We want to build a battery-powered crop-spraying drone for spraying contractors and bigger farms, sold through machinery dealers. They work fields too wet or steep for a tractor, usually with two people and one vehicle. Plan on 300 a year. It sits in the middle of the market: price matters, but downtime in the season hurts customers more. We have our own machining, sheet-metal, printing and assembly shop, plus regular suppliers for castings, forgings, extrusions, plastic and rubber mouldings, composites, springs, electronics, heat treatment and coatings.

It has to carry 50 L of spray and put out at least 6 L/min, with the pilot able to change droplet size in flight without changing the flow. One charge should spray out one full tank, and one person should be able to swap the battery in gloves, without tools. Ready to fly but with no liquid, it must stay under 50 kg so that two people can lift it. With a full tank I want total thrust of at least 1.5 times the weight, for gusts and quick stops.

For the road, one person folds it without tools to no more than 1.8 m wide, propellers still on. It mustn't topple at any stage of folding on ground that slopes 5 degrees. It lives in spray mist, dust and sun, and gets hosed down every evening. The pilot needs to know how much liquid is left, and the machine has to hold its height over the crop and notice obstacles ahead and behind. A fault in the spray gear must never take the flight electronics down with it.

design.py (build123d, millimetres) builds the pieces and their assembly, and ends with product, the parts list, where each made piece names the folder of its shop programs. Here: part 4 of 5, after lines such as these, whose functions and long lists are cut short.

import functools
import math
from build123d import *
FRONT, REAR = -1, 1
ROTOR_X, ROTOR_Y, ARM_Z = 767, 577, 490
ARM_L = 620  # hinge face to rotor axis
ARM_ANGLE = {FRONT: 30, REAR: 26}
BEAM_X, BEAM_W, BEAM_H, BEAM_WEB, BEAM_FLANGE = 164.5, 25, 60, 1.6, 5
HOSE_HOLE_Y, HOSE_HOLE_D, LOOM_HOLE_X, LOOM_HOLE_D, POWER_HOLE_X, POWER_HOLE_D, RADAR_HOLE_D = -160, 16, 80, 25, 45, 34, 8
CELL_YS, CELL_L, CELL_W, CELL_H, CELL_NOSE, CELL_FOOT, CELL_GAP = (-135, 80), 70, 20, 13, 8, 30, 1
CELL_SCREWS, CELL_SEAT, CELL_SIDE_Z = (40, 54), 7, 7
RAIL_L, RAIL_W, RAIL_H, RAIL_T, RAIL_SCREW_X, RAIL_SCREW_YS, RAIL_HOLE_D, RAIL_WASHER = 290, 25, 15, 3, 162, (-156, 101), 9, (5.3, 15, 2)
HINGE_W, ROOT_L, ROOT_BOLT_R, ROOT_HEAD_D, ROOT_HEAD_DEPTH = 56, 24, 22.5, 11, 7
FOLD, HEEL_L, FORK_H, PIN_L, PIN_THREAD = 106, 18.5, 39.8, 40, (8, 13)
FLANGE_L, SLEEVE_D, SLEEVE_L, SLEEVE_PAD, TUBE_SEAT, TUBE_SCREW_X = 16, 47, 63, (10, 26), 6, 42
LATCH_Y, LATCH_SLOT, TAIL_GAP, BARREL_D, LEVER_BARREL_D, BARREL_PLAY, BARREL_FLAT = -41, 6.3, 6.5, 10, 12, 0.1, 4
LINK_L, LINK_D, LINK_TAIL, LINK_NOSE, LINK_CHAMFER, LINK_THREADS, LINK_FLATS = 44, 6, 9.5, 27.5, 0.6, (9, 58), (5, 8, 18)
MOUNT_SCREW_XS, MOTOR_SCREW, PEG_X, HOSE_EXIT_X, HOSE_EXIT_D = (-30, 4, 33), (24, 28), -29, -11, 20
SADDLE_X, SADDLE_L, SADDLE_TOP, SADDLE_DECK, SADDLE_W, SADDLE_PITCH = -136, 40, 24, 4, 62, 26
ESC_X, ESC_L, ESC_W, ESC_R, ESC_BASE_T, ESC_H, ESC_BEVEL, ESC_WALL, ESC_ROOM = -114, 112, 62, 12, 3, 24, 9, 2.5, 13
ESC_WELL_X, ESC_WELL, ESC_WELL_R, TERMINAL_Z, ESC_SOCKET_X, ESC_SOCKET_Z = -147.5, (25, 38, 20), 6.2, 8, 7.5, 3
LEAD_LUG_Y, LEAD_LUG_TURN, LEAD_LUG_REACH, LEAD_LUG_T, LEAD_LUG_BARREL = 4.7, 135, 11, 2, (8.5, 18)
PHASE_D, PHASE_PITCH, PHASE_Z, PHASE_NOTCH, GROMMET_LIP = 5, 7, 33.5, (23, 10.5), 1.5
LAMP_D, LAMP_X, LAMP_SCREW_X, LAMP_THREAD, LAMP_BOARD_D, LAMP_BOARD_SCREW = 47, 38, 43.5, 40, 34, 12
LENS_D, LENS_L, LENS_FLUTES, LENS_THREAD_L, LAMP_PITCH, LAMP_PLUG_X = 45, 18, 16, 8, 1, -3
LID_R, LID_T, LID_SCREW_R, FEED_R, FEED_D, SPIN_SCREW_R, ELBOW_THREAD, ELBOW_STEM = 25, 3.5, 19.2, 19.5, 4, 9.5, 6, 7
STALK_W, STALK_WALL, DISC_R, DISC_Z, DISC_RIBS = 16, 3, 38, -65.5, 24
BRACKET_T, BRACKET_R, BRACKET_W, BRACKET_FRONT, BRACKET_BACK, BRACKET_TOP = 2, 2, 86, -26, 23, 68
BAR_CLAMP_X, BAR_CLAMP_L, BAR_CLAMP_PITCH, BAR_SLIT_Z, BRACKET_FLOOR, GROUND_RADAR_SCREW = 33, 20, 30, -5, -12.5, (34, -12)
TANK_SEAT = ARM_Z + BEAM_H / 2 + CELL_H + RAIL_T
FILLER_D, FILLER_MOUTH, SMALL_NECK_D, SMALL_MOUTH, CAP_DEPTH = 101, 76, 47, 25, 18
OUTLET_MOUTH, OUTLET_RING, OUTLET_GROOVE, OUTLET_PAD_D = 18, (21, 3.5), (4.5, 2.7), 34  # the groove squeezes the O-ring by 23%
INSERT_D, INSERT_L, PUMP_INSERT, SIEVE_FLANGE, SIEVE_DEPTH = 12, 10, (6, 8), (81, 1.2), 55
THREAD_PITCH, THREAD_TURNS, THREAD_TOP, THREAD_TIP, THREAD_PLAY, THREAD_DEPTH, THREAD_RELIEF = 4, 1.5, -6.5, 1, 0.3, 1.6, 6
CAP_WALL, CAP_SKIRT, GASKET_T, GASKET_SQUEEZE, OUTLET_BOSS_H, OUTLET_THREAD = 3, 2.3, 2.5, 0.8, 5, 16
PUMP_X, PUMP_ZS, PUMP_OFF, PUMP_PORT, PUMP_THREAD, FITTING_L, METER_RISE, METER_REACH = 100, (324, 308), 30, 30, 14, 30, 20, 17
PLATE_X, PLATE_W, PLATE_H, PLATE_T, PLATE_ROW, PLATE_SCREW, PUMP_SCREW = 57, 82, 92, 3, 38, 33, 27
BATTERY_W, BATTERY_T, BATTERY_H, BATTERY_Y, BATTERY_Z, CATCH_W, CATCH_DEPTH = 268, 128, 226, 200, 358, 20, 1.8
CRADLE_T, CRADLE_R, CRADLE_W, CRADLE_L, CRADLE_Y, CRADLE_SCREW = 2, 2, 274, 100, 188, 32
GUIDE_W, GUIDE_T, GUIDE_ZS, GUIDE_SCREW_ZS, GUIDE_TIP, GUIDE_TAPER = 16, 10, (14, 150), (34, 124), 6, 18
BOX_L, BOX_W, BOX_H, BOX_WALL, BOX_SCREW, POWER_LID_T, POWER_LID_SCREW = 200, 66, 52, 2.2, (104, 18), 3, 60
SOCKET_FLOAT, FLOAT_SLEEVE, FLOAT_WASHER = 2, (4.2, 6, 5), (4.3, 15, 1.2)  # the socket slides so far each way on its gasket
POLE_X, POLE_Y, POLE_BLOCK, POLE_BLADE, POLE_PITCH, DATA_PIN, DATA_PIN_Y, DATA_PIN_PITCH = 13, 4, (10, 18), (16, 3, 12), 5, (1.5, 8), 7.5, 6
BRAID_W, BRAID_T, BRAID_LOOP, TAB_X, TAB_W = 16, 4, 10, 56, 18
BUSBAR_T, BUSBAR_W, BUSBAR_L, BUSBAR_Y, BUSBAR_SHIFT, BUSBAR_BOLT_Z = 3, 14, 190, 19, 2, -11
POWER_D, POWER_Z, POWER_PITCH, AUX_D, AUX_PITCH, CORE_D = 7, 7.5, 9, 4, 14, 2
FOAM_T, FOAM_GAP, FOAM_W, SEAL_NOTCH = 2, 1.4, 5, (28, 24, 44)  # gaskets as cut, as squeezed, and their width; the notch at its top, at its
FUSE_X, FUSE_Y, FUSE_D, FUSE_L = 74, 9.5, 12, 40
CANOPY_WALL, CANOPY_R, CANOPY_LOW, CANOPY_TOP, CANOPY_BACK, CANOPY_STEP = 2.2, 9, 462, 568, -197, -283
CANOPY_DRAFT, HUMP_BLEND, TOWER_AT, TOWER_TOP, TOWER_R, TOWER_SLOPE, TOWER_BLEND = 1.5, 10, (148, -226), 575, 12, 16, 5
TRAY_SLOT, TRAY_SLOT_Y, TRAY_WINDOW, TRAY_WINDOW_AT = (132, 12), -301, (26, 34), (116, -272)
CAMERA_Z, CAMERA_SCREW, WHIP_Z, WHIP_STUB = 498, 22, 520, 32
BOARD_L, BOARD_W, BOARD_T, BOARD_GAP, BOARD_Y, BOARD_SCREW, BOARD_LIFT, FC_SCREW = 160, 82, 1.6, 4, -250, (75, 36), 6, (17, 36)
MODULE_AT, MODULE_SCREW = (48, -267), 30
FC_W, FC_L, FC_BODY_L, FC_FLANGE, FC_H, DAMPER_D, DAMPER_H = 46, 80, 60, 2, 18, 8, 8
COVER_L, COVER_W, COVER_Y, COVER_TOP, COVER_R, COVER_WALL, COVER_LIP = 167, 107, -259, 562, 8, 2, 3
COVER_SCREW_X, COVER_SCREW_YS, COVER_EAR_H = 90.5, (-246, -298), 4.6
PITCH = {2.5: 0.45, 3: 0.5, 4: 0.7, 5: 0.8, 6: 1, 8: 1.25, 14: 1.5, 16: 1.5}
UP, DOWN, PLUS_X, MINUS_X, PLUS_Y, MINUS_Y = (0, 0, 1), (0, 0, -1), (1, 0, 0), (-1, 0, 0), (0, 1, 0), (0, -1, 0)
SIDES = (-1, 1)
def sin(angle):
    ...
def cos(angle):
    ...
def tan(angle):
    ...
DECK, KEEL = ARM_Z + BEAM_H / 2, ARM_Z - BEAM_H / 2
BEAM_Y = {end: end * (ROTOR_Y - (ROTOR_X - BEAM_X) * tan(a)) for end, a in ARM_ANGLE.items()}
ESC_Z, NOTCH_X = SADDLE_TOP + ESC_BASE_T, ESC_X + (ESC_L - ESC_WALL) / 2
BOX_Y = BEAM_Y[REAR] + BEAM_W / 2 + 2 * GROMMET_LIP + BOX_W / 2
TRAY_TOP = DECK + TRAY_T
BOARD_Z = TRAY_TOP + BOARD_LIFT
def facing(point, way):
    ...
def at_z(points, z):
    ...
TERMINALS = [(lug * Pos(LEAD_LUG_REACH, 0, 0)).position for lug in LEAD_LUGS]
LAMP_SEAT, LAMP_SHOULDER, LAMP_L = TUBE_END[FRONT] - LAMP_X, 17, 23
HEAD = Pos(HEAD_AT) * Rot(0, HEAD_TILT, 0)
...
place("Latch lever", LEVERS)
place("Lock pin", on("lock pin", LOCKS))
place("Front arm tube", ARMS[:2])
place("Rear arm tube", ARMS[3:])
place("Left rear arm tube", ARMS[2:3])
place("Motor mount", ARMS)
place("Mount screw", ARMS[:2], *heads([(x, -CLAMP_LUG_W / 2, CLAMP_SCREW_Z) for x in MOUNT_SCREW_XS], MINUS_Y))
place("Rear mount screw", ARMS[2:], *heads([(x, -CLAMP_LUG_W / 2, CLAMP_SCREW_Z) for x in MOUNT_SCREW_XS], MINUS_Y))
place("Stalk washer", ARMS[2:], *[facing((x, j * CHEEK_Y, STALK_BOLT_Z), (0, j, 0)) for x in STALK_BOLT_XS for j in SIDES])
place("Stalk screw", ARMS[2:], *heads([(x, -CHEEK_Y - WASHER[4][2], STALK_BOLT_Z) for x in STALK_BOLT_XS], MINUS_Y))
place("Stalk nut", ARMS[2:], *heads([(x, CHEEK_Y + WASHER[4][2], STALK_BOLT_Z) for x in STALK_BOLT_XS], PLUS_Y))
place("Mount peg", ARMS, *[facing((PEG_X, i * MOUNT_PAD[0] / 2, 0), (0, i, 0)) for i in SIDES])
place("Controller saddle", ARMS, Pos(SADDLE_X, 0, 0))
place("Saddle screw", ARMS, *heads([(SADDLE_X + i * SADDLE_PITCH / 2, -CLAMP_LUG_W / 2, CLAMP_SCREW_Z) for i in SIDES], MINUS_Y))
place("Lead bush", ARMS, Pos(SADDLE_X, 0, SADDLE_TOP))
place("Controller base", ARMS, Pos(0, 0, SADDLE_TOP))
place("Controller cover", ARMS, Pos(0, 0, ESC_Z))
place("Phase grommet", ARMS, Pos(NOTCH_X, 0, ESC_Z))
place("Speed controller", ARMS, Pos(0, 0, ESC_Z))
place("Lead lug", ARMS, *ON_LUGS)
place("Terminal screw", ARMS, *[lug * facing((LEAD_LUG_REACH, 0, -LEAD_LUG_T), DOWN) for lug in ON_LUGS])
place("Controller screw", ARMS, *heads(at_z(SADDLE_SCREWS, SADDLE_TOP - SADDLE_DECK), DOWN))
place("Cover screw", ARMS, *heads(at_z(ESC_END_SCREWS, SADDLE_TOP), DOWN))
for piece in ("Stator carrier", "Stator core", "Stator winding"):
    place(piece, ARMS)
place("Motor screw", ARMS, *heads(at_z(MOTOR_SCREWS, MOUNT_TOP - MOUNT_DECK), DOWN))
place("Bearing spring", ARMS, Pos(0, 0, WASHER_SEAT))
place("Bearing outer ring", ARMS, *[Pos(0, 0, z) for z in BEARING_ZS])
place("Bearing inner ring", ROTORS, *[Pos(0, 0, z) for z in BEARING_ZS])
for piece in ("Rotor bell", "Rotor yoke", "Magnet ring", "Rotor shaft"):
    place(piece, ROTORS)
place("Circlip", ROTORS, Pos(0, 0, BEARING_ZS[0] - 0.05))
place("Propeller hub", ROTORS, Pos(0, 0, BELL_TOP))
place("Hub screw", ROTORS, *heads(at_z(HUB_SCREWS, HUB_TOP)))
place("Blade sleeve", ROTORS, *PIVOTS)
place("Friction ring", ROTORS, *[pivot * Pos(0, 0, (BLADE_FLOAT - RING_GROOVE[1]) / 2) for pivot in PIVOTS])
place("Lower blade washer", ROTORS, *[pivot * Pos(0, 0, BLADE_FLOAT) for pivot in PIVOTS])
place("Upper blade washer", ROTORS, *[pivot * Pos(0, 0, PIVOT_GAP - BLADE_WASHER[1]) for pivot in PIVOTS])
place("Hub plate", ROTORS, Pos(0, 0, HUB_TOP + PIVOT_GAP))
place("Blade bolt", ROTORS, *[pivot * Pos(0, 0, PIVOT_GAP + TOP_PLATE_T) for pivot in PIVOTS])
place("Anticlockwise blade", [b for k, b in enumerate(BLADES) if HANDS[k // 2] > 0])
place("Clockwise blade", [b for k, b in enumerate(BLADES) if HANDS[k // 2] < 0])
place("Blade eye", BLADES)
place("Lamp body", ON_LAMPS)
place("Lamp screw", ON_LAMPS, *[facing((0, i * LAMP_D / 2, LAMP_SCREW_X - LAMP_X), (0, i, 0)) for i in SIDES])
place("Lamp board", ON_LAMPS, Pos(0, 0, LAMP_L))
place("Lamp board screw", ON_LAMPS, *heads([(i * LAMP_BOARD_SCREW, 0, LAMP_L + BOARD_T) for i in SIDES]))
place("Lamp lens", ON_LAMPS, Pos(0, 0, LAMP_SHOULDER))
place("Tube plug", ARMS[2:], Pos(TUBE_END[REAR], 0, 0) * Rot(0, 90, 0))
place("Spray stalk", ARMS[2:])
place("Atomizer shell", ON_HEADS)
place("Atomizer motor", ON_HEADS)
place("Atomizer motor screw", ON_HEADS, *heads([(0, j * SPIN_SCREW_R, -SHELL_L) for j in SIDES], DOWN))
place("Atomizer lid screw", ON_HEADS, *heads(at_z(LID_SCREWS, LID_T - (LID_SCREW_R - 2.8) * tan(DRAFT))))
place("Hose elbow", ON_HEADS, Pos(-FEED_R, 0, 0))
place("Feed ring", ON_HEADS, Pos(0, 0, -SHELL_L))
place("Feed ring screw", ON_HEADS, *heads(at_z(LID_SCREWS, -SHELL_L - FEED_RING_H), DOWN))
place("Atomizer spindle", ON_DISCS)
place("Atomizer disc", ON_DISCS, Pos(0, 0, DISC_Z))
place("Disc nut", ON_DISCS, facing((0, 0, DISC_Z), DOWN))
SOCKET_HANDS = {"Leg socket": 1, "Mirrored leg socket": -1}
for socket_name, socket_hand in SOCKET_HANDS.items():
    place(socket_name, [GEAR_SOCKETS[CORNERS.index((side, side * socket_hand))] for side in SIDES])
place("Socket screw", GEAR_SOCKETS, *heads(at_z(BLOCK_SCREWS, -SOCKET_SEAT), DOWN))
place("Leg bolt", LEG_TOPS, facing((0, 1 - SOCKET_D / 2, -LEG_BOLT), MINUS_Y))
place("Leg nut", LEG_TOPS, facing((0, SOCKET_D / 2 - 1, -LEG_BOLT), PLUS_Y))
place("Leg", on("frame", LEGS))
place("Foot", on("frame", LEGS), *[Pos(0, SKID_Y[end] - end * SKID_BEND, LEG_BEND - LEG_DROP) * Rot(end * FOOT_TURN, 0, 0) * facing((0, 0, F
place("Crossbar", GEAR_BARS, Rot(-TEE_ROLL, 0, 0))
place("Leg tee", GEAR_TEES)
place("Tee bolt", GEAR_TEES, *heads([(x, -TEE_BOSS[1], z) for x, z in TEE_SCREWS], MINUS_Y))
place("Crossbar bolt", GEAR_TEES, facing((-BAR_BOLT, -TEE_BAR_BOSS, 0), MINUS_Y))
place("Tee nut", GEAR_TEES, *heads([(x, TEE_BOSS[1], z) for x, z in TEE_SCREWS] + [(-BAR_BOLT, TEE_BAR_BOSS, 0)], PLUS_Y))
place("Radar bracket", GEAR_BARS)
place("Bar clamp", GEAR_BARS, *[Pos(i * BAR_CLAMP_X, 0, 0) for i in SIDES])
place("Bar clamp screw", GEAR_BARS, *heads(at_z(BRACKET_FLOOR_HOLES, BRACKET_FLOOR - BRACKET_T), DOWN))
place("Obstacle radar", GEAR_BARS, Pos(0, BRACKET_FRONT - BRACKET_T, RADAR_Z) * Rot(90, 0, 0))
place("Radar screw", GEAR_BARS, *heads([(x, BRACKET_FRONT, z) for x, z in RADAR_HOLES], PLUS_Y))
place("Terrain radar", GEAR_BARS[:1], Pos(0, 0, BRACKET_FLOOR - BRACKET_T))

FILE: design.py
place("Terrain radar screw", GEAR_BARS[:1], *heads(at_z(GROUND_RADAR_HOLES, BRACKET_FLOOR)))
CELLS = on("frame", [Pos(side * BEAM_X, y, DECK) * Rot(0, 0, turn) for side in SIDES for y, turn in zip(CELL_YS, (90, -90))])
place("Load cell", CELLS)
place("Cell screw", CELLS, *heads([(x, 0, CELL_SEAT) for x in CELL_SCREWS]))
place("Tank rail", FRAME, *[Plane((side * (BEAM_X + RAIL_LEG), RAIL_MID, TANK_SEAT), x_dir=(0, -side, 0), z_dir=DOWN).location for side in SIDES])
place("Rail screw", FRAME, *[facing((side * (BEAM_X + RAIL_LEG), y, DECK + CELL_SIDE_Z), (side, 0, 0)) for side in SIDES for y in CELL_YS])
place("Tank", FRAME)
place("Tank insert", FRAME, *heads(TANK_SEATS, DOWN))
place("Pump insert", FRAME, *heads(TANK_INSERTS, MINUS_Y))
place("Tank washer", FRAME, *heads(at_z(TANK_SEATS, TANK_SEAT - RAIL_T), DOWN))
place("Tank screw", FRAME, *heads(at_z(TANK_SEATS, TANK_SEAT - RAIL_T - RAIL_WASHER[2]), DOWN))
place("Filler sieve", FRAME, FILLER)
ON_GASKET = Pos(0, 0, GASKET_T - GASKET_SQUEEZE)
place("Filler gasket", FRAME, FILLER)
place("Neck gasket", FRAME, VENT)
ON_NECK = Rot(0, 0, -360 * ON_GASKET.position.Z / THREAD_PITCH)
CAPS = {"Filler cap": (FILLER, "Filler gasket-1", ON_GASKET), "Vent cap": (VENT, "Neck gasket-1", ON_GASKET), "Outlet cap": (OUTLET, "Tank-1", ON_NECK)}
for piece, (neck, _, seated) in CAPS.items():
    place(piece, [(piece.lower(), neck)], seated)
place("Outlet ring", [("outlet cap", OUTLET)], Pos(0, 0, OUTLET_GROOVE[1] / 2))
place("Breather valve", [("vent cap", VENT)], ON_GASKET)
OUTLET_TEE = OUTLET * Pos(0, 0, CAP_WALL + OUTLET_BOSS_H)
place("Outlet tee", [("outlet cap", OUTLET_TEE)])
COCK = OUTLET_TEE * Pos(0, COCK_AT, TEE_AXIS) * Rot(0, 90, 0)
place("Drain cock", [("drain cock", COCK)])
place("Pump plate", ON_PLATES)
place("Pump plate screw", ON_PLATES, *heads(at_z(PLATE_SCREWS, PLATE_T)))
place("Pump foot screw", ON_PLATES, *heads([(i * PUMP_SCREW, 0, 0) for i in SIDES], DOWN))
for side, prefix, body, pump in zip(SIDES, ("Pump", "Right pump"), SIDE_NAMES, ON_PUMPS):
    place(f"{prefix} motor", [pump])
    place(f"{prefix} head", [pump])
    place(f"{prefix} screw", [pump], *heads([(-side * x, -29, z) for x, z in PUMP_SCREW_SPOTS], MINUS_Y))
    place(f"{prefix} rotor", [(f"{body} pump", pump[1])])
place("Pump fitting", ON_PUMPS, *[facing((0, 0, i * PUMP_PORT), (0, 0, i)) for i in SIDES])
place("Fitting collar", ON_PUMPS, *[facing((0, 0, i * (PUMP_PORT + FITTING_L - 6)), (0, 0, i)) for i in SIDES])
place("Flow meter", on("frame", METERS))
place("Meter collar", on("frame", METERS), *[facing((i * METER_REACH, 0, METER_RISE), (i, 0, 0)) for i in SIDES])
place("Battery cradle", FRAME, Pos(0, CRADLE_Y, BATTERY_Z))
place("Cradle screw", FRAME, *heads([(i * BEAM_X, CRADLE_Y + j * CRADLE_SCREW, DECK + CRADLE_T) for i in SIDES for j in SIDES]))
place("Battery guide", ON_GUIDES)
place("Guide screw", ON_GUIDES, *heads([(-CRADLE_T, 0, z) for z in GUIDE_SCREW_ZS], MINUS_X))
place("Battery", FRAME, Pos(0, BATTERY_Y, BATTERY_Z))
BOX_RIM = Pos(0, 0, -FOAM_GAP)
place("Power box", ON_BOX, BOX_RIM)
place("Power seal", ON_BOX, *[BOX_RIM * spot for spot in NOTCHES])
place("Power gasket", ON_BOX, Pos(0, 0, -FOAM_T))
place("Power lid", ON_BOX)
place("Power box screw", ON_BOX, *heads(at_z(BOX_SCREWS, POWER_LID_T)))
place("Power lid screw", ON_BOX, *heads([(i * POWER_LID_SCREW, BEAM_Y[REAR] - BOX_Y, POWER_LID_T) for i in SIDES]))
place("Socket gasket", ON_BOX, Pos(0, 0, POWER_LID_T))
place("Battery socket", ON_BOX)
place("Socket pole", ON_BOX, *[Pos(x, y) for x, y in POLES_AT])
place("Socket data pin", ON_BOX, *[Pos(x, y) for x, y in DATA_PINS_AT])
place("Float sleeve", ON_BOX, *heads(at_z(SOCKET_SCREWS, POWER_LID_T)))
place("Float washer", ON_BOX, *heads(at_z(SOCKET_SCREWS, POWER_LID_T + FLOAT_SLEEVE[2])))
place("Battery socket screw", ON_BOX, *heads(at_z(SOCKET_SCREWS, POWER_LID_T + FLOAT_SLEEVE[2] + FLOAT_WASHER[2])))
place("Fuse holder", ON_BOX, *heads(at_z(FUSES[:1], POWER_LID_T)))
place("Feed fuse holder", ON_BOX, *heads(at_z(FUSES[1:], POWER_LID_T)))
place("Fuse holder nut", ON_BOX, *[Pos(x, y) for x, y in FUSES])
place("Pole braid", ON_BOX, *[Pos(0, 0, BUSBAR_BOLT_Z) * Rot(0, 0, 90 - 90 * i) for i in SIDES])
place("Busbar screw", ON_BOX, *[facing((i * POLE_X, i * (POLE_Y + POLE_BLOCK[0] / 2 + BRAID_T), BUSBAR_BOLT_Z), (0, i, 0)) for i in SIDES])
place("Busbar post", ON_BOX, *[Pos(i * BUSBAR_POST_X, 0) for i in SIDES])
place("Post screw", ON_BOX, *heads(at_z(BUSBAR_POST_SCREWS, POWER_LID_T)))
place("Plus busbar", ON_BOX, Pos(0, BUSBAR_FACE[1], 0) * Rot(90, 0, 0))
place("Minus busbar", ON_BOX, Pos(0, BUSBAR_FACE[-1], 0) * Rot(90, 0, 0))
place("Busbar end screw", ON_BOX, *[facing((i * BUSBAR_POST_X, j * (BUSBAR_Y + BUSBAR_T), BUSBAR_ROW[-j]), (0, j, 0)) for i in SIDES for j in SIDES])
place("Tab screw", ON_BOX, *[facing((i * TAB_X, i * (BUSBAR_Y + BUSBAR_T), BUSBAR_BOLT_Z), (0, i, 0)) for i in SIDES])
place("Tab nut", ON_BOX, *[facing((i * TAB_X, i * (BUSBAR_Y - BRAID_T), BUSBAR_BOLT_Z), (0, -i, 0)) for i in SIDES])
place("Avionics tray", FRAME, Pos(0, 0, DECK))
place("Tray vent", FRAME, *heads(at_z(TRAY_VENTS, DECK), DOWN))
place("Tray screw", FRAME, *heads(at_z(TRAY_SCREWS, TRAY_TOP)))
MODULES = [Pos(i * MODULE_AT[0], MODULE_AT[1], DECK) * Rot(180, 0, 0) for i in SIDES]
place("Positioning receiver", FRAME, MODULES[0])
place("Radio", FRAME, MODULES[1])
place("Module screw", FRAME, *heads(at_z(MODULE_SCREWS, DECK - 2), DOWN))
place("Board spacer", FRAME, *[Pos(x, BOARD_Y + y, TRAY_TOP) for x, y in BOARD_SCREWS + FC_SCREWS])
place("Flight board", FRAME, BOARD)
place("Spray board", FRAME, BOARD)
place("Board screw", on("frame", [BOARD]), *heads(at_z(BOARD_SCREWS, BOARD_T)))
FC_Z = BOARD_T + DAMPER_H
place("Damper", on("frame", [BOARD]), *[Pos(x, y, BOARD_T) for x, y in FC_SCREWS])
place("Flight controller", FRAME, BOARD * Pos(0, 0, FC_Z))
place("Flight controller screw", on("frame", [BOARD]), *heads(at_z(FC_SCREWS, FC_Z + FC_FLANGE)))
place("Lead seal", FRAME, Pos(0, TRAY_SLOT_Y, DECK))
place("Cover gasket", FRAME, Pos(0, COVER_Y, TRAY_TOP))
place("Avionics cover", FRAME, Pos(0, COVER_Y, TRAY_TOP + FOAM_GAP))
place("Avionics cover screw", FRAME, *heads(at_z(COVER_SCREWS, TRAY_TOP + COVER_EAR_H)))
place("Canopy post", FRAME, *[Pos(x, y, TRAY_TOP) for x, y in CANOPY_POSTS])
place("Canopy", FRAME)
place("Canopy screw", FRAME, *heads(at_z(CANOPY_POSTS, CANOPY_TOP)))
place("Camera", ON_CAMERA)
place("Camera lens", ON_CAMERA, Pos(0, 0, CAMERA_L - 3))
place("Camera lamp", ON_CAMERA, *[Pos(x, 0, CAMERA_L - 3) for x, _ in CAMERA_LENSES if x])
place("Camera screw", ON_CAMERA, *heads([(i * CAMERA_SCREW, 0, -CANOPY_WALL) for i in SIDES], DOWN))
place("Positioning antenna", FRAME, *[Pos(x, y, TOWER_TOP) for x, y in TOWERS])
place("Antenna nut", FRAME, *heads(at_z(TOWERS, TOWER_TOP - CANOPY_WALL), DOWN))
place("Radio whip", ON_WHIPS)
place("Whip nut", ON_WHIPS, facing((0, 0, -CANOPY_WALL), DOWN))


def copies(name, piece):
    return [spot * piece for _, _, spot in COPIES[name]]


def named(name, of=None):
    """The names of a piece's copies, or of those on one carrier."""
    return [f"{name}-{n + 1}" for n, (_, k, _) in enumerate(COPIES[name]) if of in (None, k)]


def spot_of(copy):
    name, _, number = copy.rpartition("-")
    return COPIES[name][int(number) - 1][2]


def point(frame, *p):
    return (frame * Pos(*p)).position if p else frame.position


def way_of(frame, way=UP):
    return point(frame, *way) - frame.position


def listed(v):
    return [round(c, 4) for c in Vector(v)]


# ---------------------------------------------------------------- order of assembly
def put(name, way=UP, travel=40, of=None, unit=()):
    """A step for each copy, which comes from that way of its own; unit: the other parts of the same bought unit."""
    steps = []
    for n, copy in enumerate(named(name, of)):
        shares = [(named(part, of), len(named(part, of)) // len(named(name, of))) for part in unit]
        steps.append({"put": [copy] + [c for names, each in shares for c in names[n * each:(n + 1) * each]], "from": listed(way_of(spot_of(copy), way)), "travel": travel})
    return steps


def first(name, of=None, unit=()):
    return [{"put": step["put"]} for step in put(name, of=of, unit=unit)]


def group(name, steps, way=None, travel=60, **more):
    move = {"from": listed(way), "travel": travel} if way is not None else {}
    return [{"group": name, "steps": steps}, {"put": [f"@{name}"], **move, **more}]


def frame_steps():
    front = first("Front beam") + put("Front block", PLUS_X)
    rear = first("Rear beam") + put("Rear block", PLUS_X) + put("Left rear block", PLUS_X)
    return (group("front of frame", front) + put("Side beam", PLUS_X) + group("rear of frame", rear, PLUS_Y) + put("Beam screw") + put("Root dowel", travel=15)
            + put("Hinge root", PLUS_X) + put("Root screw") + put("Load cell") + put("Cell screw")
            + put("Hose grommet") + put("Loom grommet") + put("Power grommet") + put("Radar grommet"))


def gear_steps():
    legs = []
    for k in range(2):
        steps = first("Leg", k) + [{"put": [foot], "along": f"Leg-{k + 1}"} for foot in named("Foot", k)]
        steps += [step for corner in (k, k + 2) for step in put("Leg tee", -TEE_WAY, 290, corner)]
        steps += [step for name, hand in SOCKET_HANDS.items() for step in put(name, leg_lean(hand).z_dir, 60, k)]
        steps += [step for corner in (k, k + 2) for step in put("Leg bolt", travel=50, of=corner) + put("Leg nut", of=corner)]
        legs.append(steps)
    bars = [step for k, name in enumerate(("front", "rear")) for step in group(f"{name} crossbar", first("Crossbar", k) + put("Bar clamp", PLUS_X, 280, k), PLUS_X)]
    gear = group("left leg", legs[0]) + bars + group("right leg", legs[1], PLUS_X) + put("Crossbar bolt") + put("Tee bolt") + put("Tee nut", travel=15)
    return group("landing gear", gear, DOWN) + put("Socket screw")


def tank_steps():
    caps = []
    for (name, (neck, _, _)), inside in zip(CAPS.items(), (None, "Breather valve", "Outlet ring")):
        screwed = {"lead": THREAD_PITCH, "at": listed(neck.position)}
        if inside:
            caps += group(f"{name.lower()} with its rubber", first(name) + put(inside, DOWN, CAP_DEPTH + 5), way_of(neck), CAP_DEPTH + 2, **screwed)
        else:
            caps.append(put(name, travel=CAP_DEPTH + 2)[0] | screwed)
    tank = (first("Tank") + put("Tank insert") + put("Pump insert") + put("Tank rail") + put("Tank washer") + put("Tank screw") + put("Filler sieve", travel=70) + put("Filler gasket")
            + put("Neck gasket") + caps + put("Outlet tee", unit=("Drain cock",)))
    steps = group("tank", tank, UP, 500) + put("Rail screw")
    for k, (name, prefix) in enumerate(zip(SIDE_NAMES, ("Pump", "Right pump"))):
        pump = (first(f"{prefix} motor", unit=[f"{prefix} {part}" for part in ("head", "rotor", "screw")]) + put("Pump plate", DOWN, of=k) + put("Pump foot screw", of=k)
                + put("Pump fitting", of=k, unit=("Fitting collar",)) + put("Flow meter", of=k, unit=("Meter collar",)))
        steps += group(f"{name} pump unit", pump, MINUS_Y, 120) + put("Pump plate screw", of=k)
    for k, name in enumerate(("front", "rear")):
        radars = first("Radar bracket", k) + put("Obstacle radar", of=k) + put("Radar screw", of=k)
        if name == "front":
            radars += put("Terrain radar", DOWN) + put("Terrain radar screw")
        steps += group(f"{name} radars", radars, way_of(BARS[k], MINUS_Y)) + put("Bar clamp screw", of=k)
    return steps


def power_steps():
    box = (first("Power lid") + put("Socket gasket") + put("Battery socket", unit=("Socket pole", "Socket data pin")) + put("Float sleeve") + put("Float washer")
           + put("Battery socket screw") + put("Pole braid", PLUS_Y) + put("Busbar screw") + put("Busbar post", DOWN) + put("Post screw")
           + put("Plus busbar") + put("Minus busbar", DOWN) + put("Busbar end screw") + put("Tab screw") + put("Tab nut", travel=10)
           + put("Fuse holder", travel=50) + put("Feed fuse holder", travel=50) + put("Fuse holder nut", DOWN, 50) + put("Power gasket", DOWN, 60)
           + group("sealed box", first("Power box") + put("Power seal", DOWN, 50), DOWN) + put("Power box screw"))
    return (group("cradle", first("Battery cradle") + put("Battery guide", PLUS_X) + put("Guide screw"), UP, 300) + put("Cradle screw")
            + group("power box", box, UP) + put("Power lid screw"))


def nose_steps():
    tray = (first("Avionics tray") + put("Tray vent") + put("Positioning receiver") + put("Radio") + put("Module screw") + put("Lead seal", travel=15) + put("Board spacer")
            + put("Flight board") + put("Spray board") + put("Board screw") + put("Damper") + put("Flight controller") + put("Flight controller screw"))
    cover = put("Cover gasket") + put("Avionics cover", travel=50) + put("Avionics cover screw") + put("Canopy post")
    canopy = (first("Canopy") + put("Camera", unit=("Camera lens", "Camera lamp")) + put("Camera screw") + put("Positioning antenna") + put("Antenna nut", travel=15)
              + put("Radio whip") + put("Whip nut", travel=15))
    return group("tray", tray, UP) + put("Tray screw") + cover + group("canopy", canopy, UP, 150) + put("Canopy screw")

def arm_steps(k):
    """The arm slides over its leads and hose, which a wire draws along the tube, and is pinned and latched. The lugs are screwed to the controller in the open above the saddle,
    and the slack goes back into the tube as motor and controller come down. An arm is changed the other way round."""
    name, out, rear = CORNER_NAMES[k], way_of(PODS[k], PLUS_X), k - 2
    tube = put("Front arm tube", PLUS_X, 70, k) if rear < 0 else put(REAR_TUBES[rear], PLUS_X, 70)
    arm = (first("Hinge socket", k) + put("Hinge bush", of=k, travel=15) + put("Latch shoe", PLUS_X, 60, k) + put("Shoe screw", of=k) + tube + put("Tube screw", of=k)
           + put("Controller saddle", PLUS_X, 240, k) + put("Lead bush", travel=15, of=k) + put("Saddle screw", of=k) + put("Motor mount", PLUS_X, 100, k)
           + (put("Mount screw", of=k) if rear < 0 else put("Rear mount screw", of=rear)))
    aside = listed(way_of(HINGES[k], MINUS_Y) * 30)
    over_stud = [{"put": [copy], "path": [listed(out * (LINK_L + LINK_NOSE + 0.5 - x)), aside]} for copy, x in zip(named("Latch spring", k) + named("Latch nut", k), SPRING_XS)]
    steps = (group(f"{name} arm", arm, out) + put("Hinge pin", travel=75, of=k) + put("Hinge washer", travel=15, of=k) + put("Hinge nut", travel=15, of=k)
             + put("Root barrel", of=k) + put("Latch link", travel=90, of=k) + put("Link set screw", travel=15, of=k)
             + group(f"{name} latch", first("Latch lever", k) + put("Lever barrel", travel=50, of=k), out, 45) + over_stud + put("Lock pin", travel=50, of=k))
    lower, upper = [list(rings) for rings in zip(named("Bearing outer ring", k), named("Bearing inner ring", k))]
    bell = (first("Rotor yoke", k) + put("Magnet ring", of=k) + put("Rotor bell", of=k) + put("Rotor shaft", travel=60, of=k) + [{"put": upper, "from": DOWN, "travel": 50}])
    motor = (first("Stator carrier", k) + put("Stator core", of=k, unit=("Stator winding",)) + put("Bearing spring", of=k) + group(f"{name} bell", bell, UP)
             + [{"put": lower, "from": DOWN, "travel": 30}] + put("Circlip", DOWN, 12, k))
    controller = first("Controller cover", k) + put("Speed controller", DOWN, of=k) + put("Phase grommet", DOWN, of=k) + put("Lead lug", DOWN, of=k) + put("Terminal screw", of=k)
    steps += (put("Controller base", of=k) + group(f"{name} motor", motor, UP) + group(f"{name} controller", controller, UP)
              + put("Motor screw", of=k) + put("Mount peg", of=k) + put("Controller screw", of=k) + put("Cover screw", of=k))
    if rear < 0:
        lamp = first("Lamp body", k) + put("Lamp board", of=k) + put("Lamp board screw", of=k) + put("Lamp lens", of=k)
        return steps + group(f"{name} lamp", lamp, out) + put("Lamp screw", of=k)
    head = (first("Atomizer shell", rear) + put("Atomizer motor", travel=75, of=rear, unit=("Atomizer spindle",)) + put("Atomizer motor screw", of=rear)
            + put("Feed ring", DOWN, of=rear) + put("Feed ring screw", of=rear) + put("Atomizer disc", DOWN, of=rear) + put("Disc nut", of=rear) + put("Hose elbow", of=rear))
    stalk = first("Spray stalk", rear) + group(f"{name} atomizer", head, way_of(HEADS[rear], DOWN)) + put("Atomizer lid screw", travel=15, of=rear)
    return (steps + put("Tube plug", of=rear) + group(f"{name} stalk", stalk, DOWN) + put("Stalk washer", travel=15, of=rear)
            + put("Stalk screw", of=rear) + put("Stalk nut", travel=15, of=rear))


def propeller_steps():
    blades = [step for n, blade in enumerate(BLADE_COPIES) for step in group(BLADES[n][0], first("Blade eye", n) + [{"put": [blade], "from": UP, "travel": 20}], UP)]
    return (put("Propeller hub") + put("Hub screw") + put("Blade sleeve") + put("Friction ring") + put("Lower blade washer") + blades
            + put("Upper blade washer") + put("Hub plate") + put("Blade bolt"))


# ---------------------------------------------------------------- cables and hoses
# Sockets of the machine's left (-1) and right (1) leads: x, y, height of the plug. Those at -x are on the flight board, those at +x on the spray board.
# The left nose lead is the camera's and the right one the terrain radar's; the left radar lead is the rear radar's and the right one the front radar's
BOARD_SOCKETS = {-1: {"pump": (45, -18, 11), "atomizer": (60, -33, 11), "module": (-33, -21, 7), "radar": (-44, -21, 7), "front arm": (-56, -8, 7),
                      "rear arm": (-69, -8, 7), "nose": (46, -33, 7), "sensors": (72, -22, 7), "feed": (-73, 12, 11)},
                 1: {"pump": (33, -33, 11), "atomizer": (58, -18, 11), "module": (-55, -33, 7), "radar": (-56, -21, 7), "front arm": (-33, -33, 7),
                     "rear arm": (-44, -33, 7), "nose": (-66, -33, 7), "sensors": (69, -7, 7), "feed": (-69, -21, 11), "supply": (30, 31, 7)}}
# Of the leads to the flight controller: two from the flight board, one for each supply, and the spray board's signals
CONTROLLER_SOCKETS = {-1: [(-36, -8, 7), (-36, 4, 7)], 1: [(36, 0, 7)]}
SUPPLY_MOUTH, SUPPLY_PEG, OVER_BOARD = 15, (10, 3), COVER_TOP - COVER_WALL - 3  # the spray gear's supply socket lies flat, and a peg ahead of its pins steadies it
LEAD_PLUGS, LEAD_PLUG_Y, LEAD_PLUG_L, PUMP_LEAD_D = ((3, 412), (26, 404)), -252, 94, 4.5
COIL_X, COIL_R, COIL_PITCH, COIL_TURNS = -540, 13.5, 100, 3
SPIN_PLUG_D, SPIN_PLUG_L = 9, 38  # the sealed, keyed coupling of each atomizer's lead hangs beside its stalk, drawn as a thicker stretch of the lead
RED, BLACK, HOSE = "red rubber", "black rubber", "#e6e4da plastic"


def run(d, finish, *stretches):
    """A cable along straight lines with bends of a little over three diameters; each stretch is a body and its corner points."""
    corners = [(body, Vector(p)) for body, points in stretches for p in points]
    ways = [(b - a).normalized() for (_, a), (_, b) in zip(corners, corners[1:])]
    through = [(*corners[0], ways[0])]
    for (body, corner), before, after in zip(corners[1:], ways, ways[1:]):
        turn = before.get_angle(after)
        reach = 3.1 * d * tan(turn / 2)
        through += [(body, corner, after)] if turn < 1 else [(body, corner - before * reach, before), (body, corner + after * reach, after)]
    through.append((*corners[-1], ways[-1]))
    return {"d": d, "finish": finish, "through": [[body, listed(p), listed(way)] for body, p, way in through]}


def from_socket(side, socket, slot_x):
    """Up from a socket, and over the board's front edge to its hole in the seal."""
    x, y, high = BOARD_SOCKETS[side][socket]
    return [(x, BOARD_Y + y, BOARD_Z + BOARD_T + high), (x, BOARD_Y + y, OVER_BOARD), (slot_x, TRAY_SLOT_Y, OVER_BOARD)]


def into_front_beam(side, socket, slot_x, z, lane):
    x = side * (LOOM_HOLE_X - 2) + side * lane * 0.7
    return from_socket(side, socket, side * slot_x) + [(side * slot_x, TRAY_SLOT_Y, ARM_Z + z), (x, BEAM_Y[FRONT] - 32, ARM_Z + z), (x, BEAM_Y[FRONT] - lane, ARM_Z + z)]


def into_arm(k, d, finish, way, y, z, *beyond):
    """From the corner block unbroken through the hinge, then in a loose coil along the tube, which pays out the 62 mm that folding takes."""
    pod, start = PODS[k], math.degrees(math.atan2(z, y))
    coil = [(COIL_X + n * COIL_PITCH / 6, COIL_R * cos(start + 60 * n), COIL_R * sin(start + 60 * n)) for n in range(6 * COIL_TURNS + 1)]
    arm = [point(pod, *p) for p in ((SLEEVE_L - ARM_L - 10, y, z), *coil, *beyond)]
    return [run(d, finish, ("frame", [*way, point(pod, -ARM_L - ROOT_L, y, z)]), (f"{CORNER_NAMES[k]} arm", arm))]


def junction(k, lane, z, along_x=False):
    """Where a lane of the side beam, or of the cross beam, meets the arm's axis."""
    side, end = CORNERS[k]
    slope = tan(ARM_ANGLE[end])
    x, y = (lane / slope, lane) if along_x else (lane, lane * slope)
    return (side * (BEAM_X + x), BEAM_Y[end] + end * y, ARM_Z + z)


def arm_cables(k):
    (side, end), pod, arm, cables = CORNERS[k], PODS[k], f"{CORNER_NAMES[k]} arm", []
    board, lug = ESC_Z + ESC_SOCKET_Z, ESC_Z + TERMINAL_Z - 2 * LEAD_LUG_T
    for pole, colour in ((1, RED), (-1, BLACK)):
        z, x, lane = pole * POWER_Z, side * (POWER_HOLE_X + end * POWER_PITCH / 2), 3.6 * end
        way = [(x, BOX_Y + BUSBAR_FACE[pole], ARM_Z + z), (x, BEAM_Y[REAR] + lane, ARM_Z + z)]
        way += [junction(k, lane, z, True)] if end == REAR else [(side * BEAM_X, BEAM_Y[REAR] + lane, ARM_Z + z), junction(k, 0, z)]
        rise = [(SADDLE_X - 75, 0, z), *[(x, pole * LEAD_LUG_Y, up) for x, up in ((SADDLE_X - 40, -6), (SADDLE_X, -6), (SADDLE_X, lug))]]
        cables += into_arm(k, POWER_D, colour, way, 0, z, *rise)
    z, socket = 3.6 * end, "front arm" if end == FRONT else "rear arm"
    way = into_front_beam(side, socket, PAIRED_LEADS[socket][0], z, 4)
    way += [junction(k, 4, z, True)] if end == FRONT else [(side * (BEAM_X + 5), BEAM_Y[FRONT] - 4, ARM_Z + z), junction(k, 5, z)]
    cables += into_arm(k, 3, BLACK, way, 8, z, (SADDLE_X - 60, 8, z), (SADDLE_X - 30, 0, 8), (SADDLE_X - ESC_SOCKET_X, 0, 8), (SADDLE_X - ESC_SOCKET_X, 0, board))
    for phase in (-1, 0, 1):
        cables.append(run(PHASE_D, BLACK, (arm, [point(pod, ESC_X + ESC_L / 2 - 14, phase * PHASE_PITCH, PHASE_Z), point(pod, -40.5, phase * PHASE_PITCH, PHASE_Z)])))
    if end == FRONT:
        lead = [(SADDLE_X + ESC_SOCKET_X, 0, board), (SADDLE_X + ESC_SOCKET_X, 0, -LAMP_PLUG_X), (LAMP_X + LAMP_L, 0, -LAMP_PLUG_X)]
        return cables + [run(3, BLACK, (arm, [point(pod, *p) for p in lead]))]
    on_head = lambda *p: tuple(point(HEAD, *p))
    way = into_front_beam(side, "atomizer", PAIRED_LEADS["atomizer"][0], -3.6, -4) + [(side * (BEAM_X - 3), BEAM_Y[FRONT] + 4, ARM_Z - 3.6), junction(k, -3, -3.6)]
    above, below = Vector(18, 13.5, -72), Vector(29, 13.5, -122)
    drop = [(SADDLE_X - 60, 12, -3.6), (-100, 12, -3.6), (-75, 8, 11), (-55, 5, 11), (HOSE_EXIT_X, 5, 11), (HOSE_EXIT_X, 5, -45), above, below, on_head(*SPIN_LEAD_AT, 22), on_head(*SPIN_LEAD_AT, -6)]
    plug = [point(pod, *((above + below) / 2 + (below - above).normalized() * i * SPIN_PLUG_L / 2)) for i in SIDES]
    cables += into_arm(k, 3.5, BLACK, way, 8, -3.6, *drop) + [run(SPIN_PLUG_D, BLACK, (arm, plug))]
    meter = METERS[k - 2]
    knee = Vector(-FEED_R, 0, 0) + NIPPLE_KNEE
    port = point(meter, -6, 0, METER_RISE)
    way = [port, (side * 150, port.Y, port.Z), (side * BEAM_X, HOSE_HOLE_Y, KEEL - 35), (side * BEAM_X, HOSE_HOLE_Y, ARM_Z), junction(k, 0, 0)]
    drop = [(SADDLE_X - 60, -12, -3), (SADDLE_X + 15, -12, -3), (-80, -2, 0), (HOSE_EXIT_X + 3, -2, 0), (HOSE_EXIT_X + 3, -2, -52), (5, 0, -85),
            on_head(*(knee + NIPPLE_WAY * 45)), on_head(*(knee + NIPPLE_WAY * 6))]
    return cables + into_arm(k, 8, HOSE, way, -8, 0, *drop)


def supply_cables():
    """From the two boards back to the power box: the spray gear's pair, and along each side a four-core feed for the flight controller, whose other pair brings the battery's data."""
    cables, mid, lane = [], -BEAM_H / 2, BEAM_Y[REAR] - 6
    in_box = lambda *points: [point(POWER_BOX, *p) for p in points]
    core = lambda finish, *points: run(CORE_D, finish, ("frame", in_box(*points)))
    x, y, high = BOARD_SOCKETS[1]["supply"]
    for pole, name, colour, hole, bar in ((1, "plus", RED, SPRAY_XS[1], None), (-1, "minus", BLACK, SPRAY_XS[0], SMALL_LEAD_XS[-1][0])):
        z, plug = ARM_Z + pole * POWER_Z, Vector(x + SUPPLY_MOUTH, BOARD_Y + y + pole * 3, BOARD_Z + BOARD_T + high)
        way = [plug, plug + Vector(27, 0, 0), (66, BOARD_Y, OVER_BOARD)] + into_front_beam(1, "supply", SINGLE_LEADS[name][0], pole * POWER_Z, -1)[2:]
        way += [(BEAM_X - 5.5, BEAM_Y[FRONT] + 1, z), (BEAM_X - 5.5, lane, z), (hole + 50, lane, z), (hole + 25, BEAM_Y[REAR], ARM_Z), (hole, BEAM_Y[REAR], ARM_Z)]
        if pole > 0:
            way += in_box((hole, -FUSE_Y, mid), (FUSE_X - FUSE_D / 2, -FUSE_Y, mid))
        else:
            way += in_box((hole, -10, mid), (bar, 8, mid - POWER_Z), (bar, BUSBAR_Y, mid - POWER_Z))
        cables.append(run(AUX_D, colour, ("frame", way)))
    cables.append(run(AUX_D, RED, ("frame", in_box((FUSE_X, -BUSBAR_Y, mid + POWER_Z), (FUSE_X, -FUSE_Y - FUSE_D / 2 + 1, mid + POWER_Z)))))
    for side, hole, plus, minus in zip(SIDES, FEED_XS, SMALL_LEAD_XS[1][1:], SMALL_LEAD_XS[-1][1:]):
        x, z, fuse, fork = side * (BEAM_X + 5.5), ARM_Z - 8, side * (FUSE_X - FUSE_D / 2 + 1), (hole, -8, mid)
        way = into_front_beam(side, "feed", PAIRED_LEADS["feed"][0], -8, 4) + [(x, BEAM_Y[FRONT] - 4, z), (x, lane, z), (side * 130, lane, z), (side * 105, lane, ARM_Z), (hole, lane, ARM_Z)]
        cables += [run(AUX_D, BLACK, ("frame", way + in_box(fork))),
                   core(RED, (plus, -BUSBAR_Y, mid + POWER_Z), (plus, FUSE_Y, mid + POWER_Z), (fuse, FUSE_Y, mid + POWER_Z)),
                   core(RED, fork, (hole, FUSE_Y, mid), (fuse, FUSE_Y, mid)),
                   core(BLACK, fork, (minus, 8, mid - POWER_Z), (minus, BUSBAR_Y, mid - POWER_Z))]
        cables += [core(BLACK, fork, (pin_x, pin_y, mid + 3), (pin_x, pin_y, -4)) for pin_x, pin_y in DATA_PINS_AT if pin_x * side > 0]
    return cables


def body_cables():
    cables, slot_y, slot = [], TRAY_SLOT_Y, {name: x for name, (x, _) in (PAIRED_LEADS | SINGLE_LEADS).items()}
    left, right = ([point(meter, x, 0, METER_RISE) for x in (6, 45)] for meter in METERS)
    cables.append(run(8, HOSE, ("frame", [*left, (10, left[0].Y, right[0].Z - 2), *right[::-1]])))
    for x, top in LEAD_PLUGS:  # each pump lead's sleeved, keyed coupling is drawn as a thicker stretch of it
        cables += [run(d, BLACK, ("frame", [(x, LEAD_PLUG_Y, top - start), (x, LEAD_PLUG_Y, top - end)])) for d, start, end in ((9, 0, LEAD_PLUG_L), (13, 56, 80))]
    plugs = [[(x, LEAD_PLUG_Y, top + 14), (x, LEAD_PLUG_Y, top - LEAD_PLUG_L - 6)] for x, top in LEAD_PLUGS]
    loops = ([(slot["left pump"], slot_y, 470), *plugs[0], (-14, -246, 258), (-60, -246, 258), (-60, -232, 304)],
             [(slot["right pump"], slot_y, 470), *plugs[1], (26, -236, 262), (58, -222, 256), (58, -222, 283)])
    for k, side in enumerate(SIDES):
        pump, module, window = PUMPS[k].position, MODULES[k].position, Vector(side * TRAY_WINDOW_AT[0], TRAY_WINDOW_AT[1])
        cables.append(run(PUMP_LEAD_D, BLACK, ("frame", from_socket(side, "pump", loops[k][0][0]) + loops[k])))
        tee = point(OUTLET_TEE, side * 16, 0, TEE_AXIS)
        suction = [tee, (side * 76, tee.Y, tee.Z), (side * 76, 0, 96), (side * 76, -130, 168), (pump.X, pump.Y, 196), (pump.X, pump.Y, pump.Z - PUMP_PORT - 12)]
        cables.append(run(10, HOSE, ("frame", suction)))
        x = side * slot["module"]
        cables.append(run(3, BLACK, ("frame", from_socket(side, "module", x) + [(x, slot_y, DECK - 24), (module.X - side * 10, module.Y, DECK - 24), (module.X - side * 10, module.Y, DECK - 14)])))
        for x, y, high in CONTROLLER_SOCKETS[side]:
            plug = Vector(x, BOARD_Y + y, BOARD_Z + BOARD_T + high)
            cables.append(run(2.5, BLACK, ("frame", [plug, plug + Vector(0, 0, 9), (side * FC_W / 2, plug.Y, plug.Z + 9)])))
        meter, x = point(METERS[k], 0, 0, METER_RISE + 10), side * slot["sensors"]
        cables.append(run(2.5, (RED, BLACK)[k], ("frame", from_socket(side, "sensors", x) + [(x, slot_y, 450), (meter.X, meter.Y, 440), meter])))
        for n, lane in enumerate((153, 150.5)):  # the load cells' leads join the meter's under the tray
            z, start = DECK + 4, point(CELLS[2 * k + n][1], CELL_FOOT + 4, 0, 4)
            way = [(side * (BEAM_X - CELL_W / 2), start.Y, z), (side * lane, start.Y - 12, z), (side * lane, CANOPY_BACK + 14, DECK + 2), (side * lane, CANOPY_BACK - 9, DECK + 2),
                   (side * 140, CANOPY_BACK - 22, DECK + 14), window + Vector(side * (6 - 3 * n), 11, DECK + 14), window + Vector(side * (6 - 3 * n), 11, 474), (x, slot_y, 466)]
            cables.append(run(2, BLACK, ("frame", way)))
        starts = ([(*TOWERS[k], TOWER_TOP - 9), (*TOWERS[k], TOWER_TOP - 26)], [WHIP_FACES[k].from_local_coords((0, 0, z)) for z in (-8, -14)] + [(side * 150, -304, DECK + 18)])
        for start, target, shift in zip(starts, MODULES, (5, -5)):
            end = target.position + Vector(10 * side, shift, -14)
            way = [*start, window + Vector(0, shift, DECK + 18), window + Vector(0, shift, DECK - 22), end + Vector(0, 0, -8), end]
            cables.append(run(2, BLACK, ("frame", way)))
    camera = [CAMERA_FACE.from_local_coords((0, 0, z)) for z in (-20, 0)]
    cables.append(run(3, BLACK, ("frame", from_socket(-1, "nose", slot["camera"]) + [(slot["camera"], slot_y, CAMERA_Z), *camera])))
    down = lambda socket, x, z: from_socket(1, socket, x) + [(x, slot_y, 465), (x, -244, 415), (x, -244, z)]
    front, rear = ([point(bar, 0, y, BRACKET_LEAD_HOLE[1]) for y in (-12, BRACKET_FRONT - BRACKET_T)] for bar in BARS)
    cables.append(run(3, BLACK, ("frame", down("radar", slot["front radar"], 290) + front)))
    ground = [point(BARS[0], slot["terrain radar"], y, z) for y, z in ((34, 24), (34, -20), (20, -20))]
    cables.append(run(3, BLACK, ("frame", down("nose", slot["terrain radar"], 270) + ground)))
    z = ARM_Z + 3.6
    way = into_front_beam(-1, "radar", -slot["rear radar"], 3.6, -4) + [(3 - BEAM_X, BEAM_Y[FRONT] + 4, z), (3 - BEAM_X, BEAM_Y[REAR], z), (0, BEAM_Y[REAR], z), (0, BEAM_Y[REAR], 300)]
    return cables + [run(3, BLACK, ("frame", way + rear))]


# ---------------------------------------------------------------- what the pieces are
def made(folder, material, finish, **more):
    return {"folder": folder, "material": material, "finish": finish, **more}


def bought(name, finish="blackened steel", **more):
    return {"bought": name, "finish": finish, **more}


def thread(male, d, a, b, pitch=None):
    return {"male": male, "d": d, "pitch": pitch or PITCH[d], "from": listed(a), "to": listed(b)}


def tapped(points, d, depth, way=UP):
    return [thread(False, d, p, Vector(p) + Vector(way) * depth) for p in points]


ALUMINIUM, STRONG_ALUMINIUM, SHEET, NYLON, LATCH_STEEL = "aluminium 6061-T6", "aluminium 7075-T6", "aluminium 5052-H32", "PA6-GF30", "alloy steel 42CrMo4"
ANODISED, MOULDED, BRIGHT, BLUE = "#1b1c20 anodised aluminium", "#1c1d20 plastic", "stainless steel", "#1a3fd0 plastic"
MOTOR_KIT = "frameless outrunner motor 96 x 26, 36 slots, 42 poles, 85 rpm/V, 80 V, 4.5 kW, 8.5 kW for 10 s"
PUMP_UNIT, RIGHT_PUMP_UNIT = (f"brushless motor 80 V 100 W with PWM driver and {hand}-hand diaphragm pump head, 8 L/min" for hand in SIDE_NAMES)
SPIN_MOTOR = "sealed atomizer motor 80 V 300 W, 16000 rpm, with PWM driver"
CAMERA_UNIT, FITTING_UNIT, METER_UNIT = "pilot's camera with two lamps, 12 V 5 W", "brass push-in fitting M14 to 10 mm", "turbine flow meter 5 V, 10 L/min, push-in"
SOCKET_UNIT = "floating blind-mate battery socket with three blades a pole and four data pins, 100 V 400 A, 700 A for 10 s"
TEE_UNIT = "push-in tee M16 to 10 mm, with FKM sealing ring, two mesh strainers and a drain cock"
FUSE_THREAD = [thread(True, FUSE_D, (0, 0, 0), (0, 0, -10), 1)]
PUMP_FEET = [tapped([(-side * (PLATE_X + i * PUMP_SCREW), PUMP_OFF, 0) for i in SIDES], 3, 5.8, MINUS_Y) for side in SIDES]
PUMP_PORTS = [thread(False, PUMP_THREAD, (0, 0, i * PUMP_PORT), (0, 0, i * (PUMP_PORT - 9)), 1.5) for i in SIDES]

PIECES = {
    "Side beam": made("side_beam", "aluminium 6063-T6", ANODISED),
    "Front beam": made("front_beam", "aluminium 6063-T6", ANODISED),
    "Rear beam": made("rear_beam", "aluminium 6063-T6", ANODISED),
    "Hose grommet": bought("rubber grommet for a 16 mm hole", "black rubber", material="rubber EPDM", grams=0.8),
    "Loom grommet": bought("rubber grommet for a 25 mm hole", "black rubber", material="rubber EPDM", grams=1),
    "Power grommet": bought("rubber grommet for a 34 mm hole", "black rubber", material="rubber EPDM", grams=1.4),
    "Radar grommet": bought("rubber grommet for an 8 mm hole", "black rubber", material="rubber EPDM", grams=0.4),
    "Front block": made("front_block", ALUMINIUM, ANODISED),
    "Rear block": made("rear_block", ALUMINIUM, ANODISED),
    "Left rear block": made("left_rear_block", ALUMINIUM, ANODISED),
    "Beam screw": bought("ISO7380 M6x12"),
    "Hinge root": made("hinge_root", STRONG_ALUMINIUM, ANODISED),
    "Root dowel": bought("ISO2338 4x12", BRIGHT),
    "Root screw": bought("ISO4762 M6x30"),
    "Hinge pin": bought("ISO 7379 shoulder screw 10 x 40, M8", material="steel", grams=39, threads=[thread(True, PIN_THREAD[0], (0, 0, -PIN_L), (0, 0, -PIN_L - PIN_THREAD[1]))]),
    "Hinge washer": bought("ISO7089 M8"),
    "Hinge nut": bought("ISO7040 M8"),
    "Hinge socket": made("hinge_socket", STRONG_ALUMINIUM, ANODISED),
    "Hinge bush": bought("flanged bronze bush 10 x 12 x 13", "bronze", material="phosphor bronze", grams=5.2),
    "Tube screw": bought("ISO7380 M5x8"),
    "Latch link": made("latch_link", LATCH_STEEL, "zinc steel", threads=[thread(True, LINK_D, (0, 0, -LINK_TAIL), (0, 0, LINK_THREADS[0])),
                                                                         thread(True, LINK_D, (0, 0, LINK_L + LINK_NOSE), (0, 0, LINK_THREADS[1]))]),
    "Root barrel": made("root_barrel", LATCH_STEEL, "zinc steel", threads=[thread(False, LINK_D, (BARREL_D / 2, 0, 0), (-BARREL_D / 2, 0, 0))]),
    "Link set screw": bought("ISO4026 M4x8", "brass"),
    "Latch lever": made("latch_lever", STRONG_ALUMINIUM, "#3a3c42 anodised aluminium"),
    "Lever barrel": made("lever_barrel", LATCH_STEEL, "zinc steel"),
    "Latch spring": bought("conical spring washer DIN 6796, 6.4 x 14 x 1.5", "zinc steel", material="spring steel", grams=1.4),
    "Latch nut": bought("ISO7040 M6"),
    "Latch shoe": made("latch_shoe", "phosphor bronze", "bronze"),
    "Shoe screw": bought("ISO10642 M3x10", BRIGHT),
    "Lock pin": bought("ball-lock pin 5 x 40 with lanyard", "blackened steel", material="stainless steel", grams=12),
    "Front arm tube": bought("carbon fibre tube 40 x 36 x 674", "#26282c plastic", material="carbon fibre", grams=250),
    "Rear arm tube": bought("carbon fibre tube 40 x 36 x 660", "#26282c plastic", material="carbon fibre", grams=243),
    "Left rear arm tube": bought("carbon fibre tube 40 x 36 x 660, drilled left-handed", "#26282c plastic", material="carbon fibre", grams=243),
    "Motor mount": made("motor_mount", ALUMINIUM, ANODISED),
    "Mount screw": bought("ISO4762 M4x16"),
    "Rear mount screw": bought("ISO4762 M4x16"),
    "Stalk screw": bought("ISO4762 M4x35", BRIGHT),
    "Stalk washer": bought("ISO7089 M4", BRIGHT),
    "Stalk nut": bought("ISO10511 M4", BRIGHT),
    "Mount peg": bought("ISO7380 M4x6", "brass"),
    "Controller saddle": made("controller_saddle", ALUMINIUM, ANODISED),
    "Saddle screw": bought("ISO4762 M4x16"),
    "Lead bush": bought("flanged nylon bush 19 x 22 x 8", MOULDED, material="PA6", grams=1.1),
    "Controller base": made("controller_base", SHEET, ANODISED),
    "Controller cover": made("controller_cover", ALUMINIUM, ANODISED),
    "Phase grommet": made("phase_grommet", "rubber EPDM", "black rubber"),
    "Speed controller": bought("potted field-oriented speed controller 80 V 120 A, 220 A for 10 s, with M5 terminals, PWM input, serial telemetry, 12 V lamp outlet, set to cap the rotor at 3500 rpm", "#1f4a2c plastic",
                               grams=130, threads=tapped(TERMINALS, 5, 10)),
    "Lead lug": bought("right-angled crimp lug 16 mm2, M5, sleeved", "tin", material="copper", grams=5),
    "Terminal screw": bought("ISO7380 M5x10", BRIGHT),
    "Controller screw": bought("ISO4762 M3x14"),
    "Cover screw": bought("ISO4762 M3x10"),
    "Stator carrier": made("stator_carrier", ALUMINIUM, ANODISED),
    "Stator core": bought(MOTOR_KIT, "steel", material="electrical steel", grams=495),
    "Stator winding": bought(MOTOR_KIT, "copper", material="copper", grams=270),
    "Motor screw": bought("ISO4762 M4x12"),
    "Bearing spring": bought("wave spring washer 26.5 x 31.5 for a 6002 bearing, 100 N", material="spring steel", grams=0.7),
    "Bearing outer ring": bought("BEARING 6002", "steel"),
    "Bearing inner ring": bought("BEARING 6002", "steel"),
    "Rotor bell": made("rotor_bell", ALUMINIUM, ANODISED),
    "Rotor yoke": made("rotor_yoke", "mild steel S235", "#17181b paint"),
    "Magnet ring": bought(MOTOR_KIT, "nickel", material="neodymium", grams=170),
    "Rotor shaft": made("rotor_shaft", "stainless steel 420", BRIGHT),
    "Circlip": bought("circlip DIN 471 15 x 1", material="spring steel", grams=0.8, flexible=True),
    "Propeller hub": made("propeller_hub", STRONG_ALUMINIUM, ANODISED),
    "Hub screw": bought("ISO4762 M4x16"),
    "Blade sleeve": made("blade_sleeve", "stainless steel 303", BRIGHT),
    "Friction ring": bought("ORING 24x3", "black rubber", material="rubber EPDM"),
    "Lower blade washer": bought("PTFE thrust washer 12 x 34 x 1.5", "#8d9096 plastic", material="PTFE", grams=2.6),
    "Upper blade washer": bought("PTFE thrust washer 12 x 34 x 1.5", "#8d9096 plastic", material="PTFE", grams=2.6),
    "Hub plate": made("hub_plate", STRONG_ALUMINIUM, ANODISED),
    "Blade bolt": bought("ISO7380 M8x35", BRIGHT),
    "Anticlockwise blade": made("anticlockwise_blade", "PBT-GF30", "#4a4e55 plastic"),
    "Clockwise blade": made("clockwise_blade", "PBT-GF30", "#4a4e55 plastic"),
    "Blade eye": made("blade_eye", STRONG_ALUMINIUM, ANODISED),
    "Lamp body": made("lamp_body", ALUMINIUM, ANODISED, threads=[thread(True, LAMP_THREAD, (0, 0, LAMP_L), (0, 0, LAMP_SHOULDER + 2), LAMP_PITCH)]),
    "Lamp screw": bought("ISO7380 M3x5"),
    "Lamp board": made("lamp_board", "FR4", "white paint"),
    "Lamp board screw": bought("ISO7380 M3x6", BRIGHT),
    "Lamp lens": made("lamp_lens", "PC", "#eef2f6 plastic", threads=[thread(False, LAMP_THREAD, (0, 0, 0), (0, 0, LENS_THREAD_L), LAMP_PITCH)]),
    "Tube plug": made("tube_plug", "rubber EPDM", "black rubber"),
    "Spray stalk": made("spray_stalk", NYLON, MOULDED),
    "Atomizer shell": made("atomizer_shell", ALUMINIUM, ANODISED),
    "Atomizer motor": bought(SPIN_MOTOR, "steel", grams=80, threads=tapped([(0, j * SPIN_SCREW_R, SHELL_FLOOR) for j in SIDES], 3, 5)),
    "Atomizer motor screw": bought("ISO7380 M3x6", BRIGHT),
    "Atomizer lid screw": bought("ISO7380 M3x8", BRIGHT),
    "Hose elbow": bought("swivel push-in elbow M6 to 8 mm, with sealing ring and 0.3 bar non-return valve", "nickel", material="brass", grams=9, threads=[thread(True, ELBOW_THREAD, (0, 0, 0), (0, 0, -ELBOW_STEM))]),
    "Atomizer spindle": bought(SPIN_MOTOR, "steel", grams=45, threads=[thread(True, 4, (0, 0, DISC_Z), (0, 0, DISC_Z - 6))]),
    "Atomizer disc": made("atomizer_disc", "acetal (POM)", MOULDED),
    "Feed ring": made("feed_ring", "acetal (POM)", MOULDED),
    "Feed ring screw": bought("ISO7380 M3x10", BRIGHT),
    "Disc nut": bought("ISO10511 M4", BRIGHT),
    "Leg socket": made("leg_socket", ALUMINIUM, ANODISED),
    "Mirrored leg socket": made("mirrored_leg_socket", ALUMINIUM, ANODISED),
    "Socket screw": bought("ISO4762 M6x16"),
    "Leg bolt": bought("ISO7380 M5x40", BRIGHT),
    "Leg nut": bought("ISO7040 M5", BRIGHT),
    "Leg": made("leg", ALUMINIUM, ANODISED),
    "Foot": made("foot", "rubber EPDM", "black rubber"),
    "Crossbar": made("crossbar", ALUMINIUM, ANODISED),
    "Leg tee": made("leg_tee", "PA12", MOULDED),
    "Tee bolt": bought("ISO7380 M4x20", BRIGHT),
    "Crossbar bolt": bought("ISO7380 M4x30", BRIGHT),
    "Tee nut": bought("ISO10511 M4", BRIGHT),
    "Radar bracket": made("radar_bracket", SHEET, ANODISED),
    "Bar clamp": made("bar_clamp", ALUMINIUM, ANODISED),
    "Bar clamp screw": bought("ISO7380 M4x16", "brass"),
    "Obstacle radar": bought("obstacle radar 24 GHz, 12 V 1.5 W, CAN", "#33373e plastic", grams=95, threads=tapped([(x, 0, 0) for x, _ in RADAR_HOLES], 3, 8)),
    "Radar screw": bought("ISO4762 M3x8"),
    "Terrain radar": bought("terrain radar 24 GHz, 12 V 1.5 W, CAN", MOULDED, grams=75, threads=tapped(at_z(GROUND_RADAR_HOLES, 0), 3, 8, DOWN)),
    "Terrain radar screw": bought("ISO4762 M3x8"),
    "Load cell": bought("sealed bending-beam load cell 100 kg with amplifier, 5 V", "aluminium", material="aluminium", grams=42,
                        threads=tapped([(0, -CELL_W / 2, CELL_SIDE_Z)], 5, CELL_W, PLUS_Y)),
    "Cell screw": bought("ISO4762 M5x12", BRIGHT),
    "Tank rail": made("tank_rail", ALUMINIUM, ANODISED),
    "Rail screw": bought("ISO7380 M5x12", BRIGHT),
    "Tank washer": bought("heavy washer DIN 7349, 5.3 x 15 x 2", BRIGHT, material="stainless steel", grams=2.4),
    "Tank screw": bought("ISO7380 M5x12", BRIGHT),
    "Tank": made("tank", "HDPE", "#f1f2f3 plastic"),
    "Tank insert": bought("blind knurled insert M5, 12 x 10, for moulding in", "brass", material="brass", grams=8, threads=tapped([(0, 0, 0)], 5, INSERT_L - 1, DOWN)),
    "Pump insert": bought("INSERT M5x8", "brass"),
    "Filler sieve": bought("basket sieve for a 76 mm filler", MOULDED, material="PP", grams=17),
    "Filler gasket": made("filler_gasket", "foam", "black rubber"),
    "Neck gasket": made("neck_gasket", "foam", "black rubber"),
    "Filler cap": made("filler_cap", "PP", MOULDED),
    "Vent cap": made("vent_cap", "PP", MOULDED),
    "Breather valve": bought("umbrella valve 16 mm, opens at 3 mbar", "black rubber", material="rubber FKM", grams=0.5),
    "Outlet cap": made("outlet_cap", "PP", MOULDED),
    "Outlet ring": bought("ORING 21x3.5", "black rubber", material="rubber FKM"),
    "Outlet tee": bought(TEE_UNIT, MOULDED, material="PP", grams=22, threads=[thread(True, OUTLET_THREAD, (0, 0, 0), (0, 0, -CAP_WALL - OUTLET_BOSS_H))]),
    "Drain cock": bought(TEE_UNIT, MOULDED, material="PP", grams=3),
    "Pump plate": made("pump_plate", SHEET, ANODISED),
    "Pump plate screw": bought("ISO7380 M5x10", BRIGHT),
    "Pump foot screw": bought("ISO10642 M3x8", BRIGHT),
    "Pump motor": bought(PUMP_UNIT, ANODISED, grams=200, threads=PUMP_FEET[0]),
    "Pump head": bought(PUMP_UNIT, "#2c3644 plastic", grams=130, threads=PUMP_PORTS),
    "Pump screw": bought(PUMP_UNIT, BRIGHT, grams=0.3),
    "Pump rotor": bought(PUMP_UNIT, "steel", grams=120),
    "Right pump motor": bought(RIGHT_PUMP_UNIT, ANODISED, grams=200, threads=PUMP_FEET[1]),
    "Right pump head": bought(RIGHT_PUMP_UNIT, "#2c3644 plastic", grams=130, threads=PUMP_PORTS),
